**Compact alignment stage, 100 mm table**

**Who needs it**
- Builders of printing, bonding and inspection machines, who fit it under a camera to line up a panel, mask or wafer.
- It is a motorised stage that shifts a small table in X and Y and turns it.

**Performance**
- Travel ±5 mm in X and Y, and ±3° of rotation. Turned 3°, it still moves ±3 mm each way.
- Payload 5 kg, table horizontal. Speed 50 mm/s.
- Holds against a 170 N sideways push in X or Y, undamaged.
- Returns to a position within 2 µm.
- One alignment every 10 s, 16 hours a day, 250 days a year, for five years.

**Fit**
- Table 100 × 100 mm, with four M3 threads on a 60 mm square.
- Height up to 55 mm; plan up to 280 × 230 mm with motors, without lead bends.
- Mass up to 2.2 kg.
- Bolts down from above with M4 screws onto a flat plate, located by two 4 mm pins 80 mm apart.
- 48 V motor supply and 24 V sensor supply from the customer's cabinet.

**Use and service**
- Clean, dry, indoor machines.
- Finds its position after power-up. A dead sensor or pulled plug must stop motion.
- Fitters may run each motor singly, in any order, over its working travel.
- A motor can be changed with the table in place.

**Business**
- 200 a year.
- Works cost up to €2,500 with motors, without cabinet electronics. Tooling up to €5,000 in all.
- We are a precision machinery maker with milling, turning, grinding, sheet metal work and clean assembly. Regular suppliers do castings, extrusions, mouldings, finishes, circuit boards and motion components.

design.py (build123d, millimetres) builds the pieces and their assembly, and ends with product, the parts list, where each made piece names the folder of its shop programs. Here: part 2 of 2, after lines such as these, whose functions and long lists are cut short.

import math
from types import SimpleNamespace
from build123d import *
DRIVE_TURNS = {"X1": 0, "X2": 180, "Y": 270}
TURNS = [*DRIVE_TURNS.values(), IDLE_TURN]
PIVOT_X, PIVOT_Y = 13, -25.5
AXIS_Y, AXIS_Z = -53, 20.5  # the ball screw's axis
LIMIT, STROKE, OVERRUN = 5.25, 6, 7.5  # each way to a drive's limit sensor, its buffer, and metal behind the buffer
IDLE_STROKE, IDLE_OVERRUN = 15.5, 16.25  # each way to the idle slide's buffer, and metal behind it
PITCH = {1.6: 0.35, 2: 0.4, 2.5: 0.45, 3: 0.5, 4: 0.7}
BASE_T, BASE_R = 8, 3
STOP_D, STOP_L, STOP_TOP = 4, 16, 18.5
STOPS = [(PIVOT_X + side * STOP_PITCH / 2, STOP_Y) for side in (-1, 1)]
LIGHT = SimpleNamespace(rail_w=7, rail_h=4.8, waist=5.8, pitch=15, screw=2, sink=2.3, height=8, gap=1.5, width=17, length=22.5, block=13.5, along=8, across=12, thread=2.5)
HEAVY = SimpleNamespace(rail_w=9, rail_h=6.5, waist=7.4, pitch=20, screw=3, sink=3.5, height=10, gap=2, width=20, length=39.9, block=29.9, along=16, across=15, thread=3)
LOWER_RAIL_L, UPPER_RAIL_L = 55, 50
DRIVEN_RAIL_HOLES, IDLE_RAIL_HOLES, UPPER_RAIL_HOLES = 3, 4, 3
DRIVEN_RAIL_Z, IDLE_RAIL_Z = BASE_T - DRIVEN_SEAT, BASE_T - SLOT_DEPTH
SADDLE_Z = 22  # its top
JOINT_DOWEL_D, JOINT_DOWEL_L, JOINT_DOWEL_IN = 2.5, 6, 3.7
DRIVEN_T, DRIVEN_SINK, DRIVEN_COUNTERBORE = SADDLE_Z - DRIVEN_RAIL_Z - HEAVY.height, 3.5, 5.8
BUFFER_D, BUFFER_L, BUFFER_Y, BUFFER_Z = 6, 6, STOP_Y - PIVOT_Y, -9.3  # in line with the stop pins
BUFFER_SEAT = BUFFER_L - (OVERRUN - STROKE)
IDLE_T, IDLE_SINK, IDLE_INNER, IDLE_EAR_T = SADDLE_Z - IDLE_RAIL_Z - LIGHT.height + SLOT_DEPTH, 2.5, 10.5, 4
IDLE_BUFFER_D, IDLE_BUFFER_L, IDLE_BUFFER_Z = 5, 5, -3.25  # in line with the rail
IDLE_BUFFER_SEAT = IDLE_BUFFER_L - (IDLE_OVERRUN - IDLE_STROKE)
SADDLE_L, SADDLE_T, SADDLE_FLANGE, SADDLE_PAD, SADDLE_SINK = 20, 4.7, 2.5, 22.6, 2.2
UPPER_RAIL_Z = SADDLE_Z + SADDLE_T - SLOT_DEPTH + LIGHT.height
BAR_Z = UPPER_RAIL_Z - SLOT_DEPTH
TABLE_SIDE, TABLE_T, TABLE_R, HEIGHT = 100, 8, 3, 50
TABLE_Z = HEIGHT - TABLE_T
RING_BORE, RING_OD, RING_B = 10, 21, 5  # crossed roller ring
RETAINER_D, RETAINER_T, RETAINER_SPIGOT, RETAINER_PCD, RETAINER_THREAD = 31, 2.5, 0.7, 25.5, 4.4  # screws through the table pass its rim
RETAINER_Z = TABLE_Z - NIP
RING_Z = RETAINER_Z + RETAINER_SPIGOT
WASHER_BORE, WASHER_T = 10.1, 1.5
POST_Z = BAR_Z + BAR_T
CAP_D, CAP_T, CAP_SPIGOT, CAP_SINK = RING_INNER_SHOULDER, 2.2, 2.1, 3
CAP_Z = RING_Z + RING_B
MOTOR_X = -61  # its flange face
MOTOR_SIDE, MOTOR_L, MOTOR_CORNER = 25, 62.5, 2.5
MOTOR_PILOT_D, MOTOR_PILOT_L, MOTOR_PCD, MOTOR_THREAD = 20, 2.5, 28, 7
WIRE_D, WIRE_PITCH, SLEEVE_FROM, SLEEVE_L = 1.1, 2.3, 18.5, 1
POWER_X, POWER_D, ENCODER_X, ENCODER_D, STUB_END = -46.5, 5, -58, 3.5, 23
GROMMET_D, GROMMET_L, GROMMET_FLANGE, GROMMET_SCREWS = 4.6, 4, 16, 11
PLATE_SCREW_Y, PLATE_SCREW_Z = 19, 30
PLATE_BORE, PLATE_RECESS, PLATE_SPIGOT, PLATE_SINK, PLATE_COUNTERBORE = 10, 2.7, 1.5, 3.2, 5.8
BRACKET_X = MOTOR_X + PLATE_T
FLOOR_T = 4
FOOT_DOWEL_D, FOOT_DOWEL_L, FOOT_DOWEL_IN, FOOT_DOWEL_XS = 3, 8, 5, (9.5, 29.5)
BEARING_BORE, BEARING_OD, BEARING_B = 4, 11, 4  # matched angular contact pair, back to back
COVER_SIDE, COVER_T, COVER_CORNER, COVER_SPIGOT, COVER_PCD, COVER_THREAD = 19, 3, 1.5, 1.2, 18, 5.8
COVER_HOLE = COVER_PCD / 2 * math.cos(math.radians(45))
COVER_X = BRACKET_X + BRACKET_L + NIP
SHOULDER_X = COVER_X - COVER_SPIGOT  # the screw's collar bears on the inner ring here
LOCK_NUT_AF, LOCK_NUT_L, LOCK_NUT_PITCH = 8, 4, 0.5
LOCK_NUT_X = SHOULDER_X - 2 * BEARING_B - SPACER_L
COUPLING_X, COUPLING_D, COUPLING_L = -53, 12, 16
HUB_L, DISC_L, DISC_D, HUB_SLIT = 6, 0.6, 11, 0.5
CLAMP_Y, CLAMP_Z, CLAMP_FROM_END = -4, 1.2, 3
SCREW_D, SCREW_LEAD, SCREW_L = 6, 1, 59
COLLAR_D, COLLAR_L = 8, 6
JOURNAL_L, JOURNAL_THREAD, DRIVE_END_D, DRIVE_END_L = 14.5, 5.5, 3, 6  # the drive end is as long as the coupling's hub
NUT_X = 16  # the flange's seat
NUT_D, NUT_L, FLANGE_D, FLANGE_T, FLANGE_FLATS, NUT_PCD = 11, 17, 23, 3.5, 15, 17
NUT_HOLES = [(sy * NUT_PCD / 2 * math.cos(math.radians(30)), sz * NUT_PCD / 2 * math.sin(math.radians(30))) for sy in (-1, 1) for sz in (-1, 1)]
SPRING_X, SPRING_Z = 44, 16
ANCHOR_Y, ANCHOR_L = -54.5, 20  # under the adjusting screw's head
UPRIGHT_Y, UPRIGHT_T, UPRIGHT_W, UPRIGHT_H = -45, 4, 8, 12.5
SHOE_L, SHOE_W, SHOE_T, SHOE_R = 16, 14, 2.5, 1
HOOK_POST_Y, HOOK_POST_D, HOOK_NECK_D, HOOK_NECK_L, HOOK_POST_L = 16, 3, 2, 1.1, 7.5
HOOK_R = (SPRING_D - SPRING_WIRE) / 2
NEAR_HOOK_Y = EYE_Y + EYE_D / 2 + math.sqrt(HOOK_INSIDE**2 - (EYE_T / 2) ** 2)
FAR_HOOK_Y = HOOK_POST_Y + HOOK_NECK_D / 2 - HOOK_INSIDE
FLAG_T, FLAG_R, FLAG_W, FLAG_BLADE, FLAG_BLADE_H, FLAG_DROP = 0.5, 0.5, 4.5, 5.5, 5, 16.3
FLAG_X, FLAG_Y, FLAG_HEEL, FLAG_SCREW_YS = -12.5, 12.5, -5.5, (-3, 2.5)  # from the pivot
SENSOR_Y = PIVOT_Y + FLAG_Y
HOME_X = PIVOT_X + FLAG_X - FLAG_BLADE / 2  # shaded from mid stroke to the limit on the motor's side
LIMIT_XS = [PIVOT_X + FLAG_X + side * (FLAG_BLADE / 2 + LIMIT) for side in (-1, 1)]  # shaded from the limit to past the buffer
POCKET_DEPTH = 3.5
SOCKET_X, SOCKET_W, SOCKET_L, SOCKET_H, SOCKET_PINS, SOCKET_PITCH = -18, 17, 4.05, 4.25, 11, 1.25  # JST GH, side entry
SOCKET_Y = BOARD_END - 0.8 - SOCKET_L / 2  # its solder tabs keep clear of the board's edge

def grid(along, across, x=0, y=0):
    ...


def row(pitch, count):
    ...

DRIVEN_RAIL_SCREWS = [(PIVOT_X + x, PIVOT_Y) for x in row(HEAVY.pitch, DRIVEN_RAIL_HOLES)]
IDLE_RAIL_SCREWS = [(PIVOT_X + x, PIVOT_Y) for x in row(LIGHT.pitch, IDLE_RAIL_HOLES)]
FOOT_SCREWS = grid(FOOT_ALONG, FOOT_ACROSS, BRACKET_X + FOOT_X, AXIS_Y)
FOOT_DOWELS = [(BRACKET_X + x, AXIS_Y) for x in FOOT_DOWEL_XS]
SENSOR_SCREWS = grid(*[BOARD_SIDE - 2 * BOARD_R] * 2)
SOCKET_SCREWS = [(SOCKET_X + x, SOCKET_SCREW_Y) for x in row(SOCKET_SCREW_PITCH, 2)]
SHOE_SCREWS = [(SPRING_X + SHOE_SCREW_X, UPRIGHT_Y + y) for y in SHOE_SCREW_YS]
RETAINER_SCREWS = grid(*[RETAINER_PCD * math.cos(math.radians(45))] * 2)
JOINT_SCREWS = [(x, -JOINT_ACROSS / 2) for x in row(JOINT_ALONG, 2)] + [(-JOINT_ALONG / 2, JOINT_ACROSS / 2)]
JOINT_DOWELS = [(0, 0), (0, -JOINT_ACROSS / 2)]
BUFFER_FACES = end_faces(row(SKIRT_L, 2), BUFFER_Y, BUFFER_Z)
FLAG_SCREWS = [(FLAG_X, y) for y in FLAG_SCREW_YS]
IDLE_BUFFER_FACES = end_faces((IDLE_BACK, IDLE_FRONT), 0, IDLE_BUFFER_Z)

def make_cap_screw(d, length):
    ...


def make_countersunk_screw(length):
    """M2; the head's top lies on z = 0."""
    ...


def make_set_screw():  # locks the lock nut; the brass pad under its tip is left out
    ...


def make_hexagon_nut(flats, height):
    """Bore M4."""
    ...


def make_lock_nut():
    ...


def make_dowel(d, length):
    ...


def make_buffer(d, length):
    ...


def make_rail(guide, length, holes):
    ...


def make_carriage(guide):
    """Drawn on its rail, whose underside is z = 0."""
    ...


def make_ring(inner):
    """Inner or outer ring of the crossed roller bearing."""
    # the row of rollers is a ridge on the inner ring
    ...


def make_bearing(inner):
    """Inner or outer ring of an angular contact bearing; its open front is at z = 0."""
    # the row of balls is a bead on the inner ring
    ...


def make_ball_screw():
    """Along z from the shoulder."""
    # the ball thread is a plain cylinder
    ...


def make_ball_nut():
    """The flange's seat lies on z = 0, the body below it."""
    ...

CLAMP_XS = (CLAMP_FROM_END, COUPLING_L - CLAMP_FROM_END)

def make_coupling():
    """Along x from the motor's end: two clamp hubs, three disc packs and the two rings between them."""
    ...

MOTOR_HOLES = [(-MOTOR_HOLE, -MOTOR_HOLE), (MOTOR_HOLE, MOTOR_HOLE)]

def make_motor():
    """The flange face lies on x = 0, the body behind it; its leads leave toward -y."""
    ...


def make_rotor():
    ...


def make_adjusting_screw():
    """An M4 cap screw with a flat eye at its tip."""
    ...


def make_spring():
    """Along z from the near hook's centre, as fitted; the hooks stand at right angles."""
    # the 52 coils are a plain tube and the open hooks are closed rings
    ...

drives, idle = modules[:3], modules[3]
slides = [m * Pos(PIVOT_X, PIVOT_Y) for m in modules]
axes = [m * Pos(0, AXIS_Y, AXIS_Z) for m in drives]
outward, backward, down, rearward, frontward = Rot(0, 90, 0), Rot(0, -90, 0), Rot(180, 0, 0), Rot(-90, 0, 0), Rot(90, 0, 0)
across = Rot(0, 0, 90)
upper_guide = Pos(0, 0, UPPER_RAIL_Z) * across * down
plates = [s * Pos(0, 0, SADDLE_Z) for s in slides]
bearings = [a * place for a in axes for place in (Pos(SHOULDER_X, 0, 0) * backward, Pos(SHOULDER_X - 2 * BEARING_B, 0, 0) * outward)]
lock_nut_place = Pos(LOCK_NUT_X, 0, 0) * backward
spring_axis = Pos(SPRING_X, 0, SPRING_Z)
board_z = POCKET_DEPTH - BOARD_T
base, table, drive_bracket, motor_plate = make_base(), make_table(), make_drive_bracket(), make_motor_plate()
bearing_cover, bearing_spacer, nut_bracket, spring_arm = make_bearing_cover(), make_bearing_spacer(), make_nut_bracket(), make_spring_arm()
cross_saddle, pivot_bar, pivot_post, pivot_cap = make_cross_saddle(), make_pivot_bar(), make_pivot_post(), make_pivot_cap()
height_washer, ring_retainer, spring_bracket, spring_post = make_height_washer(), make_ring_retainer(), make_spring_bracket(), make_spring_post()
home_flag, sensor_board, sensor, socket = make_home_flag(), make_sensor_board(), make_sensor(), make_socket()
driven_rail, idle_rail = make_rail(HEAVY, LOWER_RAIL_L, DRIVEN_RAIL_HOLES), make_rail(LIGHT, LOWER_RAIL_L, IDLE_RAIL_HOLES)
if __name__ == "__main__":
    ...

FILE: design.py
    upper_rail, carriage, long_carriage = make_rail(LIGHT, UPPER_RAIL_L, UPPER_RAIL_HOLES), make_carriage(LIGHT), make_carriage(HEAVY)
    ring_inner, ring_outer, bearing_inner, bearing_outer = make_ring(True), make_ring(False), make_bearing(True), make_bearing(False)
    ball_screw, ball_nut, lock_nut, coupling, motor, rotor = make_ball_screw(), make_ball_nut(), make_lock_nut(), make_coupling(), make_motor(), make_rotor()
    stop_pin, foot_dowel, joint_dowel = make_dowel(STOP_D, STOP_L), make_dowel(FOOT_DOWEL_D, FOOT_DOWEL_L), make_dowel(JOINT_DOWEL_D, JOINT_DOWEL_L)
    buffer, idle_buffer = make_buffer(BUFFER_D, BUFFER_L), make_buffer(IDLE_BUFFER_D, IDLE_BUFFER_L)
    set_screw, adjusting_screw, spring = make_set_screw(), make_adjusting_screw(), make_spring()
    adjusting_nut, jam_nut, sunk_m2x6 = make_hexagon_nut(7, 3.2), make_hexagon_nut(7, 2), make_countersunk_screw(6)
    m16x5, m2x4, m2x5, m2x6, m25x8 = make_cap_screw(1.6, 5), make_cap_screw(2, 4), make_cap_screw(2, 5), make_cap_screw(2, 6), make_cap_screw(2.5, 8)
    m3x4, m3x5, m3x6, m3x8, m3x10 = [make_cap_screw(3, length) for length in (4, 5, 6, 8, 10)]

    assembly = Compound(children=[
        Location() * base,  # Base-1
        Pos(0, 0, TABLE_Z) * table,  # Table-1
        *[m * Pos(x, y, STOP_TOP - STOP_L) * stop_pin for m in drives for x, y in STOPS],  # Stop pin
        *[s * Pos(0, 0, DRIVEN_RAIL_Z) * driven_rail for s in slides[:3]],  # Driven rail
        *[s * Pos(0, 0, DRIVEN_RAIL_Z) * long_carriage for s in slides[:3]],  # Driven carriage
        slides[3] * Pos(0, 0, IDLE_RAIL_Z) * idle_rail,  # Idle rail-1
        slides[3] * Pos(0, 0, IDLE_RAIL_Z) * carriage,  # Idle carriage-1
        *[m * Pos(x, y, DRIVEN_RAIL_Z + HEAVY.rail_h - HEAVY.sink) * m3x8 for m in drives for x, y in DRIVEN_RAIL_SCREWS],  # Lower rail screw
        *[idle * Pos(x, y, IDLE_RAIL_Z + LIGHT.rail_h - LIGHT.sink) * m2x6 for x, y in IDLE_RAIL_SCREWS],  # Idle rail screw
        *[p * nut_bracket for p in plates[:3]],  # Nut bracket
        plates[3] * spring_arm,  # Spring arm-1
        *[p * Pos(x, y, -DRIVEN_SINK) * m3x4 for p in plates[:3] for x, y in grid(HEAVY.along, HEAVY.across)],  # Lower carriage screw
        *[plates[3] * Pos(x, y, -IDLE_SINK) * m2x6 for x, y in grid(LIGHT.along, LIGHT.across)],  # Idle carriage screw
        *[p * face * Pos(0, 0, -BUFFER_SEAT) * buffer for p in plates[:3] for face in BUFFER_FACES],  # Buffer
        *[plates[3] * face * Pos(0, 0, -IDLE_BUFFER_SEAT) * idle_buffer for face in IDLE_BUFFER_FACES],  # Idle buffer
        *[p * Pos(x, y, -JOINT_DOWEL_IN) * joint_dowel for p in plates for x, y in JOINT_DOWELS],  # Saddle dowel
        *[p * cross_saddle for p in plates],  # Cross saddle
        *[p * Pos(x, y, SADDLE_FLANGE) * m2x6 for p in plates for x, y in JOINT_SCREWS],  # Saddle screw
        *[p * Pos(x, y, SADDLE_SINK) * down * m2x4 for p in plates for x, y in grid(LIGHT.across, LIGHT.along)],  # Upper carriage screw
        *[s * upper_guide * carriage for s in slides],  # Upper carriage
        *[s * upper_guide * upper_rail for s in slides],  # Upper rail
        *[s * upper_guide * Pos(x, 0, LIGHT.rail_h - LIGHT.sink) * m2x5 for s in slides for x in row(LIGHT.pitch, UPPER_RAIL_HOLES)],  # Upper rail screw
        *[s * Pos(0, 0, BAR_Z) * across * pivot_bar for s in slides],  # Pivot bar
        *[s * Pos(0, 0, POST_Z) * pivot_post for s in slides],  # Pivot post
        *[s * Pos(0, 0, RING_Z - WASHER_T) * height_washer for s in slides],  # Height washer
        *[s * Pos(0, 0, RING_Z) * ring_inner for s in slides],  # Pivot inner ring
        *[s * Pos(0, 0, RING_Z) * ring_outer for s in slides],  # Pivot outer ring
        *[s * Pos(0, 0, RETAINER_Z) * ring_retainer for s in slides],  # Ring retainer
        *[s * Pos(x, y, RETAINER_Z - RETAINER_T) * down * sunk_m2x6 for s in slides for x, y in RETAINER_SCREWS],  # Retainer screw
        *[s * Pos(0, 0, CAP_Z) * pivot_cap for s in slides],  # Pivot cap
        *[s * Pos(0, 0, CAP_Z + CAP_T - CAP_SINK) * m3x5 for s in slides],  # Cap screw
        *[a * Pos(BRACKET_X, 0, 0) * drive_bracket for a in axes],  # Drive bracket
        *[m * Pos(x, y, BASE_T - FOOT_DOWEL_IN) * foot_dowel for m in drives for x, y in FOOT_DOWELS],  # Foot dowel
        *[m * Pos(x, y, BASE_T + FLOOR_T) * m3x10 for m in drives for x, y in FOOT_SCREWS],  # Foot screw
        *[b * bearing_inner for b in bearings],  # Bearing inner ring
        *[b * bearing_outer for b in bearings],  # Bearing outer ring
        *[a * Pos(COVER_X, 0, 0) * backward * bearing_cover for a in axes],  # Bearing cover
        *[a * Pos(COVER_X + COVER_T, y, z) * outward * m25x8 for a in axes for y, z in grid(2 * COVER_HOLE, 2 * COVER_HOLE)],  # Cover screw
        *[a * Pos(SHOULDER_X, 0, 0) * outward * ball_screw for a in axes],  # Ball screw
        *[a * Pos(NUT_X, 0, 0) * outward * ball_nut for a in axes],  # Ball nut
        *[a * Pos(NUT_X + FLANGE_T, y, z) * outward * m3x10 for a in axes for y, z in NUT_HOLES],  # Nut screw
        *[a * Pos(LOCK_NUT_X, 0, 0) * outward * bearing_spacer for a in axes],  # Bearing spacer
        *[a * lock_nut_place * lock_nut for a in axes],  # Lock nut
        *[a * Pos(LOCK_NUT_X - LOCK_NUT_L / 2, 0, LOCK_NUT_AF / 2) * set_screw for a in axes],  # Set screw
        *[a * Pos(COUPLING_X, 0, 0) * coupling for a in axes],  # Coupling
        *[a * Pos(COUPLING_X + x, CLAMP_Y, CLAMP_Z) * m16x5 for a in axes for x in CLAMP_XS],  # Clamp screw
        *[a * Pos(MOTOR_X, 0, 0) * outward * motor_plate for a in axes],  # Motor plate
        *[a * Pos(MOTOR_X, y, z) * backward * m25x8 for a in axes for y, z in grid(PLATE_SCREW_Y, PLATE_SCREW_Z)],  # Plate screw
        *[a * Pos(MOTOR_X, 0, 0) * motor for a in axes],  # Motor
        *[a * Pos(MOTOR_X, 0, 0) * rotor for a in axes],  # Motor rotor
        *[a * Pos(BRACKET_X - PLATE_SINK, y, z) * outward * m3x6 for a in axes for y, z in MOTOR_HOLES],  # Motor screw
        Pos(SPRING_X, UPRIGHT_Y, BASE_T) * spring_bracket,  # Spring bracket-1
        *[Pos(x, y, BASE_T + SHOE_T) * m25x8 for x, y in SHOE_SCREWS],  # Bracket screw
        spring_axis * Pos(0, ANCHOR_Y) * frontward * adjusting_screw,  # Adjusting screw-1
        spring_axis * Pos(0, UPRIGHT_Y) * frontward * adjusting_nut,  # Adjusting nut-1
        spring_axis * Pos(0, UPRIGHT_Y + UPRIGHT_T) * rearward * jam_nut,  # Jam nut-1
        spring_axis * Pos(0, NEAR_HOOK_Y) * rearward * spring,  # Preload spring-1
        Pos(SPRING_X, HOOK_POST_Y, SADDLE_Z) * spring_post,  # Spring post-1
        *[p * Pos(FLAG_X, 0) * home_flag for p in plates[:3]],  # Home flag
        *[p * Pos(x, y, FLAG_T) * m2x4 for p in plates[:3] for x, y in FLAG_SCREWS],  # Flag screw
        Pos(0, 0, board_z) * sensor_board,  # Sensor board-1
        *[m * Pos(HOME_X, SENSOR_Y, POCKET_DEPTH) * sensor for m in drives],  # Home sensor
        *[m * Pos(x, SENSOR_Y, POCKET_DEPTH) * sensor for m in drives for x in LIMIT_XS],  # Limit sensor
        *[Pos(x, y, board_z) * down * m2x5 for x, y in SENSOR_SCREWS],  # Sensor screw
        Pos(SOCKET_X, SOCKET_Y, POCKET_DEPTH) * socket,  # Sensor socket-1
        *[Pos(x, y, board_z) * down * m2x5 for x, y in SOCKET_SCREWS],  # Socket screw
    ])

    def copies(piece, module, each=1):
        """The names of a piece's copies in one module."""
        return [f"{piece}-{module * each + k + 1}" for k in range(each)]

    def every(piece, count):
        return copies(piece, 0, count)

    def point(module, x, y, z):
        return [round(v, 3) for v in Vector(x, y, z).rotate(Axis.Z, TURNS[module])]

    def made(folder, material, finish):
        return {"folder": folder, "material": material, "finish": finish}

    def unit(name, material, finish, grams, *threads):
        return {"bought": name, "material": material, "finish": finish, "grams": grams, **({"threads": list(threads)} if threads else {})}

    def thread(male, d, start, end, pitch=None):
        return {"male": male, "d": d, "pitch": pitch or PITCH[d], "from": list(start), "to": list(end)}

    def screws(size, *names, finish="stainless steel"):
        return {name: {"bought": f"ISO4762 {size}", "finish": finish} for name in names}

    def carriage_threads(guide):
        return [thread(False, guide.screw, (x, y, guide.height), (x, y, guide.height - guide.thread)) for x, y in grid(guide.along, guide.across)]

    ALUMINIUM = "aluminium 6061-T6", "#2b2a27 anodised aluminium"
    BLACK = "#2b2b29 blackened steel"
    STEEL = "steel C45", BLACK
    BLACK_CHROME = "#44474b steel"
    DRIVEN_GUIDE = "profile rail and carriage miniature 9, long, 55 long, 2.55 kN"
    IDLE_GUIDE = "profile rail and carriage miniature 7, standard, 55 long, 0.98 kN"
    UPPER_GUIDE = "profile rail and carriage miniature 7, standard, 50 long, 0.98 kN"
    RING = "crossed roller bearing 10 x 21 x 5, 1.12 kN"
    BEARING = "angular contact ball bearing 4 x 11 x 4, shielded, matched back-to-back pair (DB), ground for 20 N preload"
    BALL_SCREW = "ball screw and nut 6 x 1, ground C3, preloaded, thread 53 long, hexagon socket in its drive end, 0.68 kN"
    SENSOR = "surface-mount slotted photo sensor 5.5 x 2.6 x 4, 3 mm gap, infrared LED 10 mA and phototransistor 30 V"
    MOTOR = "AC servo motor 25 mm, 48 V 20 W, 0.064 N m, 3000 rpm, with 17-bit encoder and leads"

    names = [*DRIVE_TURNS, "idle"]
    rails, sliders = every("Driven rail", 3) + ["Idle rail-1"], every("Driven carriage", 3) + ["Idle carriage-1"]
    cross_ranges = {"X1": [-12.7, 13.8], "X2": [-7.7, 8.9], "Y": [-6, 6], "idle": [-6, 6]}  # these and theta have no stops: the four slides' stops bound them
    UP, DOWN = [0, 0, 1], [0, 0, -1]
    bodies, joints, joins, stops, loops, couples = {"base": []}, [], [], [], [], []
    bodies["table"] = ["Table-1", *every("Pivot outer ring", 4), *every("Ring retainer", 4), *every("Retainer screw", 16)]
    for i, name in enumerate(names):
        n, driven = i + 1, name in DRIVE_TURNS
        along, crosswise, pivot = point(i, 1, 0, 0), point(i, 0, 1, 0), point(i, PIVOT_X, PIVOT_Y, RING_Z + RING_B / 2)
        carrier = f"Nut bracket-{n}" if driven else "Spring arm-1"
        rail_top = DRIVEN_RAIL_Z + HEAVY.rail_h if driven else IDLE_RAIL_Z + LIGHT.rail_h
        bodies[f"{name} slide"] = [carrier, sliders[i], f"Cross saddle-{n}", f"Upper carriage-{n}", *copies("Saddle dowel", i, 2),
                                   *copies("Upper carriage screw", i, 4), *copies("Saddle screw", i, 3)]
        bodies[f"{name} cross slide"] = [f"Pivot bar-{n}", f"Upper rail-{n}", f"Pivot post-{n}", f"Height washer-{n}", f"Pivot inner ring-{n}", f"Pivot cap-{n}", f"Cap screw-{n}",
                                         *copies("Upper rail screw", i, 3)]
        joints += [
            {"name": name, "type": "slide", "on": "base", "moves": f"{name} slide", "at": point(i, PIVOT_X, PIVOT_Y, rail_top), "axis": along, "range": [-STROKE, STROKE] if driven else [-IDLE_STROKE, IDLE_STROKE]},
            {"name": f"{name} cross", "type": "slide", "on": f"{name} slide", "moves": f"{name} cross slide", "at": point(i, PIVOT_X, PIVOT_Y, UPPER_RAIL_Z - LIGHT.rail_h), "axis": crosswise, "range": cross_ranges[name]},
        ]
        if i == 0:
            joints.append({"name": "theta", "type": "hinge", "on": f"{name} cross slide", "moves": "table", "at": pivot, "axis": UP, "range": [-12.9, 14.6]})
        else:
            loops.append({"between": ["table", f"{name} cross slide"], "at": pivot, "axis": UP})
        joins += [[f"Pivot post-{n}", f"Pivot bar-{n}", "press"], *[[dowel, carrier, "press"] for dowel in copies("Saddle dowel", i, 2)]]
        if not driven:
            pads = every("Idle buffer", 2)
            bodies[f"{name} slide"] += ["Spring post-1", *pads, *every("Idle carriage screw", 4)]
            joins += [[piece, carrier, "press"] for piece in ("Spring post-1", *pads)]
            stops += [{"joint": name, "at": at, "between": [pad, face]} for at, pad, face in zip((-IDLE_STROKE, IDLE_STROKE), pads, ("Nut bracket-1", "Drive bracket-2"))]
            continue
        bodies[f"{name} slide"] += [f"Ball nut-{n}", f"Home flag-{n}", *copies("Nut screw", i, 4), *copies("Flag screw", i, 2), *copies("Buffer", i, 2), *copies("Lower carriage screw", i, 4)]
        bodies[f"{name} screw"] = [f"Ball screw-{n}", f"Motor rotor-{n}", f"Coupling-{n}", f"Lock nut-{n}", f"Set screw-{n}", f"Bearing spacer-{n}",
                                   *copies("Clamp screw", i, 2), *copies("Bearing inner ring", i, 2)]
        joints.append({"name": f"{name} screw", "type": "hinge", "on": "base", "moves": f"{name} screw", "at": point(i, SHOULDER_X - BEARING_B, AXIS_Y, AXIS_Z), "axis": along})
        couples.append({"follows": f"{name} screw", "drive": name, "ratio": -360 / SCREW_LEAD, "between": [f"Ball screw-{n}", f"Ball nut-{n}"], "unit": True})
        stops += [{"joint": name, "at": at, "between": [pad, pin]} for at, pad, pin in zip((-STROKE, STROKE), copies("Buffer", i, 2), copies("Stop pin", i, 2))]
        joins += [[pin, "Base-1", "press"] for pin in copies("Stop pin", i, 2) + copies("Foot dowel", i, 2)]
        joins += [[pad, carrier, "press"] for pad in copies("Buffer", i, 2)]
        joins += [[f"Coupling-{n}", f"Ball screw-{n}", "clamp"], [f"Coupling-{n}", f"Motor rotor-{n}", "clamp"]]
    board_parts = [*every("Home sensor", 3), *every("Limit sensor", 6), "Sensor socket-1"]
    joins += [[part, "Sensor board-1", "solder"] for part in board_parts]

    def put(what, way, travel, **more):
        return {"put": [what] if isinstance(what, str) else what, "from": way, "travel": travel, **more}

    def group(name, first, *steps):
        return {"group": name, "steps": [{"put": first}, *steps]}

    order = [{"put": ["Base-1"]}, put(every("Stop pin", 6), UP, 20)]
    for i in range(3):  # each carriage is slid aside for the screws under it; for the middle one it runs on to its transfer rail
        rail_screws, slider = copies("Lower rail screw", i, 3), sliders[i]
        order += [put([rails[i], slider], UP, 20),
                  put(rail_screws[:2], UP, 20, aside={slider: point(i, 23.5, 0, 0)}), put(rail_screws[2], UP, 20, aside={slider: point(i, -4, 0, 0)})]
    rail_screws = every("Idle rail screw", 4)
    order += [put([rails[3], sliders[3]], UP, 20),
              put(rail_screws[:2], UP, 20, aside={sliders[3]: point(3, 11, 0, 0)}), put(rail_screws[2:], UP, 20, aside={sliders[3]: point(3, -11, 0, 0)}),
              put(every("Foot dowel", 6), UP, 20),
              group("sensor board", ["Sensor board-1"], put(board_parts, UP, 10)), put("@sensor board", DOWN, 15), put(every("Sensor screw", 4) + every("Socket screw", 2), DOWN, 15)]
    for i, name in enumerate(names):
        carrier, pads = (f"Nut bracket-{i + 1}", copies("Buffer", i, 2)) if name in DRIVE_TURNS else ("Spring arm-1", every("Idle buffer", 2))
        pins = copies("Saddle dowel", i, 2) + ["Spring post-1"] * (name not in DRIVE_TURNS)
        order += [group(f"{name} slide plate", [carrier], put(pins, UP, 12), put(pads[0], point(i, -1, 0, 0), 10), put(pads[1], point(i, 1, 0, 0), 15)), put(f"@{name} slide plate", UP, 25)]
    order += [put(every("Lower carriage screw", 12) + every("Idle carriage screw", 4), UP, 20),
              *[{"put": [f"Home flag-{i + 1}"], "path": [point(i, -1, 0, 0), [0, 0, 25]]} for i in range(3)], put(every("Flag screw", 6), UP, 15)]
    for i in (1, 2, 0):  # each bracket closes the way in of the screw before it
        n, name, out, back = i + 1, names[i], point(i, 1, 0, 0), point(i, -1, 0, 0)
        order += [group(f"{name} bracket", [f"Drive bracket-{n}"], *[put([f"Bearing outer ring-{k}", f"Bearing inner ring-{k}"], out, 15) for k in (2 * n, 2 * n - 1)],
                        put(f"Bearing cover-{n}", out, 10), put(copies("Cover screw", i, 4), out, 12)),
                  put(f"@{name} bracket", UP, 40), put(copies("Foot screw", i, 4), UP, 35),
                  put([f"Ball screw-{n}", f"Ball nut-{n}"], out, 110), put(copies("Nut screw", i, 4), out, 45),
                  put(f"Bearing spacer-{n}", back, 35), put(f"Lock nut-{n}", back, 35), put(f"Set screw-{n}", UP, 20), put(f"Coupling-{n}", back, 35),
                  group(f"{name} motor", [f"Motor-{n}", f"Motor rotor-{n}"], put(f"Motor plate-{n}", out, 20), put(copies("Motor screw", i, 2), out, 20)),
                  put(f"@{name} motor", back, 30), put(copies("Plate screw", i, 4), back, 75), put(copies("Clamp screw", i, 2), UP, 25)]
    order += [put("Spring bracket-1", UP, 25), put(every("Bracket screw", 2), UP, 25),
              group("adjuster", ["Adjusting screw-1"], put("Adjusting nut-1", [0, 1, 0], 20)), put("@adjuster", [0, -1, 0], 35), put("Jam nut-1", [0, 1, 0], 10)]
    for i, name in enumerate(names):
        n = i + 1
        order += [group(f"{name} cross slide", [f"Pivot bar-{n}"], put(f"Pivot post-{n}", UP, 15), put([f"Upper rail-{n}", f"Upper carriage-{n}"], DOWN, 15),
                        put(copies("Upper rail screw", i, 3)[::2], DOWN, 15), put(copies("Upper rail screw", i, 3)[1], DOWN, 15, aside={f"Upper carriage-{n}": point(i, 0, 13.5, 0)}),
                        put(f"Cross saddle-{n}", DOWN, 15), put(copies("Upper carriage screw", i, 4), DOWN, 15)),
                  put(f"@{name} cross slide", UP, 35), put(copies("Saddle screw", i, 3), UP, 35)]
    order += [group("table", ["Table-1"], *[put([f"Pivot outer ring-{n}", f"Pivot inner ring-{n}"], DOWN, 15) for n in range(1, 5)],
                    put(every("Ring retainer", 4), DOWN, 15), put(every("Retainer screw", 16), DOWN, 15)),
              put(every("Height washer", 4), UP, 10), put("@table", UP, 20), put(every("Pivot cap", 4), UP, 10), put(every("Cap screw", 4), UP, 12),
              put("Preload spring-1", [1, 0, 0], 20)]

    def motor_lead(i, d, x, start):
        """The first stretch of a lead on its way to the cabinet; start and STUB_END count from the motor's axis."""
        return {"d": d, "finish": "black rubber", "through": [["base", point(i, MOTOR_X + x, AXIS_Y - out, AXIS_Z), point(i, 0, -1, 0)] for out in (start, STUB_END)]}

    def pose(x, y, angle):
        """The drives' travel that puts the table's centre at x, y and turns it by angle."""
        travel = {}
        for name, turn in DRIVE_TURNS.items():
            pivot = Vector(PIVOT_X, PIVOT_Y).rotate(Axis.Z, turn)
            travel[name] = round((pivot.rotate(Axis.Z, angle) + Vector(x, y) - pivot).rotate(Axis.Z, -turn).X, 3)
        return travel

    product = {
        "name": "XY-theta alignment stage, 100 mm table",
        "yearly": 200,
        "pieces": {
            "Base": made("base", *ALUMINIUM),
            "Table": made("table", *ALUMINIUM),
            "Drive bracket": made("drive_bracket", *ALUMINIUM),
            "Motor plate": made("motor_plate", *ALUMINIUM),
            "Bearing cover": made("bearing_cover", *ALUMINIUM),
            "Nut bracket": made("nut_bracket", *ALUMINIUM),
            "Spring arm": made("spring_arm", *ALUMINIUM),
            "Spring bracket": made("spring_bracket", *STEEL),
            "Cross saddle": made("cross_saddle", *STEEL),
            "Pivot bar": made("pivot_bar", *STEEL),
            "Pivot post": made("pivot_post", *STEEL),
            "Height washer": made("height_washer", *STEEL),
            "Pivot cap": made("pivot_cap", *STEEL),
            "Ring retainer": made("ring_retainer", *STEEL),
            "Bearing spacer": made("bearing_spacer", "stainless steel 303", "stainless steel"),
            "Spring post": made("spring_post", *STEEL),
            "Home flag": made("home_flag", "stainless steel 304", "stainless steel"),
            "Sensor board": made("sensor_board", "FR4", "green plastic"),
            "Driven rail": unit(DRIVEN_GUIDE, "bearing steel", BLACK_CHROME, 21),
            "Driven carriage": unit(DRIVEN_GUIDE, "bearing steel", BLACK_CHROME, 26, *carriage_threads(HEAVY)),
            "Idle rail": unit(IDLE_GUIDE, "bearing steel", BLACK_CHROME, 12),
            "Idle carriage": unit(IDLE_GUIDE, "bearing steel", BLACK_CHROME, 10, *carriage_threads(LIGHT)),
            "Upper rail": unit(UPPER_GUIDE, "bearing steel", BLACK_CHROME, 11),
            "Upper carriage": unit(UPPER_GUIDE, "bearing steel", BLACK_CHROME, 10, *carriage_threads(LIGHT)),
            "Pivot outer ring": unit(RING, "bearing steel", "ground steel", 5.5),
            "Pivot inner ring": unit(RING, "bearing steel", "ground steel", 3.5),
            "Bearing outer ring": unit(BEARING, "bearing steel", "ground steel", 1.1),
            "Bearing inner ring": unit(BEARING, "bearing steel", "ground steel", 0.7),
            "Ball screw": unit(BALL_SCREW, "bearing steel", "bright steel", 16, thread(True, SCREW_D, (0, 0, COLLAR_L), (0, 0, SCREW_L), SCREW_LEAD),
                               thread(True, BEARING_BORE, (0, 0, -JOURNAL_L), (0, 0, JOURNAL_THREAD - JOURNAL_L), LOCK_NUT_PITCH)),
            "Ball nut": unit(BALL_SCREW, "bearing steel", "bright steel", 14, thread(False, SCREW_D, (0, 0, FLANGE_T - NUT_L), (0, 0, FLANGE_T), SCREW_LEAD)),
            "Lock nut": unit("bearing lock nut M4 x 0.5, 8 across flats", "stainless steel", "blackened steel", 1.3, thread(False, BEARING_BORE, (0, 0, 0), (0, 0, LOCK_NUT_L), LOCK_NUT_PITCH),
                             thread(False, 2, (LOCK_NUT_AF / 2, 0, LOCK_NUT_L / 2), (BEARING_BORE / 2, 0, LOCK_NUT_L / 2))),
            "Coupling": unit("double disc coupling 12 x 16, clamp hubs, bores 5 and 3, 0.25 N m", "aluminium", "bright aluminium", 4,
                             *[thread(False, 1.6, (x, CLAMP_Y, -HUB_SLIT / 2), (x, CLAMP_Y, -COUPLING_D / 2)) for x in CLAMP_XS]),
            "Motor": unit(MOTOR, "aluminium", "#222321 paint", 145, *[thread(False, 3, (0, y, z), (-MOTOR_THREAD, y, z)) for y, z in MOTOR_HOLES]),
            "Motor rotor": unit(MOTOR, "steel", "bright steel", 25),
            "Stop pin": unit("hardened dowel pin 4 m6 x 16, steel, ISO 8734", "hardened steel, 60 HRC", "ground steel", 1.58),
            "Foot dowel": unit("hardened dowel pin 3 m6 x 8, steel, ISO 8734", "hardened steel, 60 HRC", "ground steel", 0.44),
            "Saddle dowel": unit("hardened dowel pin 2.5 m6 x 6, steel, ISO 8734", "hardened steel, 60 HRC", "ground steel", 0.23),
            "Buffer": unit("polyurethane bumper plug 6 x 6, 90 Shore A", "polyurethane rubber", "black rubber", 0.2),
            "Idle buffer": unit("polyurethane bumper plug 5 x 5, 90 Shore A", "polyurethane rubber", "black rubber", 0.12),
            "Adjusting screw": unit("spring anchor screw M4 x 20, socket head, with eye", "stainless steel", "stainless steel", 2.8, thread(True, 4, (0, 0, 0), (0, 0, -ANCHOR_L))),
            "Adjusting nut": {"bought": "ISO4032 M4", "finish": "stainless steel"},
            "Jam nut": {"bought": "ISO4035 M4", "finish": "stainless steel"},
            # The spring is 52 long at mid stroke and 37 to 67 over the idle slide's travel: it pulls with 1 to 9 N and is never slack.
            "Preload spring": unit("tension spring 0.5 x 4, free length 34, 0.25 N/mm, with hooks", "stainless spring steel 301", "stainless steel", 0.9),
            "Home sensor": unit(SENSOR, "PPS", "black plastic", 0.07),
            "Limit sensor": unit(SENSOR, "PPS", "black plastic", 0.07),
            "Sensor socket": unit("keyed and latching board socket JST GH, 11 pins, 1.25 mm pitch, side entry, 50 V 1 A", "PA9T", "black plastic", 0.4),
            "Set screw": {"bought": "ISO4026 M2x2"},
            "Retainer screw": {"bought": "ISO10642 M2x6", "finish": BLACK},
            **screws("M1.6x5", "Clamp screw"),
            **screws("M2x4", "Upper carriage screw", "Flag screw", finish=BLACK),
            **screws("M2x5", "Upper rail screw", "Sensor screw", "Socket screw", finish=BLACK),
            **screws("M2x6", "Idle rail screw", "Idle carriage screw", "Saddle screw", finish=BLACK),
            **screws("M2.5x8", "Cover screw", "Plate screw", "Bracket screw"),
            **screws("M3x4", "Lower carriage screw", finish=BLACK),
            **screws("M3x5", "Cap screw"),
            **screws("M3x6", "Motor screw"),
            **screws("M3x8", "Lower rail screw", finish=BLACK),
            **screws("M3x10", "Foot screw", "Nut screw"),
        },
        "bodies": bodies,
        "joins": joins,
        "joints": joints,
        "stops": stops,
        "loops": loops,
        "couples": couples,
        "springs": [{"copy": "Preload spring-1", "from": ["base", [SPRING_X, NEAR_HOOK_Y - HOOK_R, SPRING_Z]], "to": ["idle slide", [SPRING_X, FAR_HOOK_Y + HOOK_R, SPRING_Z]]}],
        # The motor's 0.064 N m on a 1 mm lead at 90% would give 360 N; the drivers limit it to 0.03 N m, or 170 N. Full payload at 1 m/s2, spring and seals ask for 24 N.
        # Stalled at 170 N with the pivot 33.5 from the screw, a driven carriage takes 5.7 N m of yaw and 2.5 of the 4.2 N m of pitch, against a static 18.6:
        # safety 2.2, and 15 in work. The rest of the pitch leaves the ring a safety of 2, and the upper carriage 1.6 (11 in work).
        # From 50 mm/s a drive stops within 0.3 of its limit sensor, before the buffer.
        "drives": [{"joint": name, "by": [f"Motor-{i + 1}", f"Motor rotor-{i + 1}"], "rated": 170, "peak": 170, "speed": 50, "brake": False} for i, name in enumerate(DRIVE_TURNS)],
        "tools": [{"on": "Table-1", "at": [0, 0, HEIGHT], "payload_kg": 5}],
        # Supply, all from the control cabinet:
        #   48 V DC bus, fused at 5 A: three servo drivers, each to its motor by the sleeved power lead (U, V, W, earth; 1.2 A rated, limited to 0.56 A)
        #   5 V, 0.1 A from each driver: its motor's encoder, by the encoder lead
        #   24 V, 15 mA, fused at 0.5 A: the sensor board, by its socket (24 V, 0 V, and three NPN outputs of 5 mA to each driver: home and both limit inputs)
        #   The cabinet's stop button opens the contactor of the 48 V bus and the drivers' safe-torque-off inputs. There are no brakes or fans.
        # The motors' leads are cut short here: each runs on for 300 to its own keyed plug
        "cables": [*[motor_lead(i, POWER_D, POWER_X, SLEEVE_FROM + SLEEVE_L) for i in range(3)],
                   *[motor_lead(i, ENCODER_D, ENCODER_X, MOTOR_SIDE / 2 + GROMMET_L) for i in range(3)]],

        # Screws are set with medium threadlocker; those of bearing covers and ring retainers get 0.15 N m, crosswise.
        # The nut screws go in loosely, and are tightened after the lock nut, with the slide at its motor end.
        # A key in the ball screw's drive end holds it while a spanner gives the lock nut 0.3 N m, which closes the bearing pair on its preload.
        # Lower rails and all carriages are pushed against their datum flanks. Each saddle is swivelled until its rail clocks square within 2 um in 10, then tightened from above.
        # Each motor is shifted in its plate's play until the coupling slides freely on both shafts; then plate screws and clamps are tightened.
        # Four bullet-nosed pilots of stepped lengths, screwed into the caps' threads, lead the posts into their rings one by one; the spring is hooked on last.
        # A motor comes off by itself, the sensor board from below, and the table by hand once spring and caps are off.
        "order": order,
        "show": [{"move": pose(*at), "seconds": seconds} for at, seconds in [
            ((5, 0, 0), 0.7), ((-5, 0, 0), 1), ((0, 5, 0), 0.8), ((0, -5, 0), 1), ((0, 0, 3), 0.8), ((0, 0, -3), 0.9), ((2, 1.5, 1.5), 0.7), ((0, 0, 0), 0.6)]],
        "carries": [{"on": ["Table-1"], "newtons": 50}],
        "spec": {"grams": 1700, "volts": 48, "watts": 60,
                 "loads": [{"joint": name, "newtons": 170} for name in names] + [{"on": "Table-1", "newtons": 170, "way": way} for way in ([1, 0, 0], [0, 1, 0])]},
    }
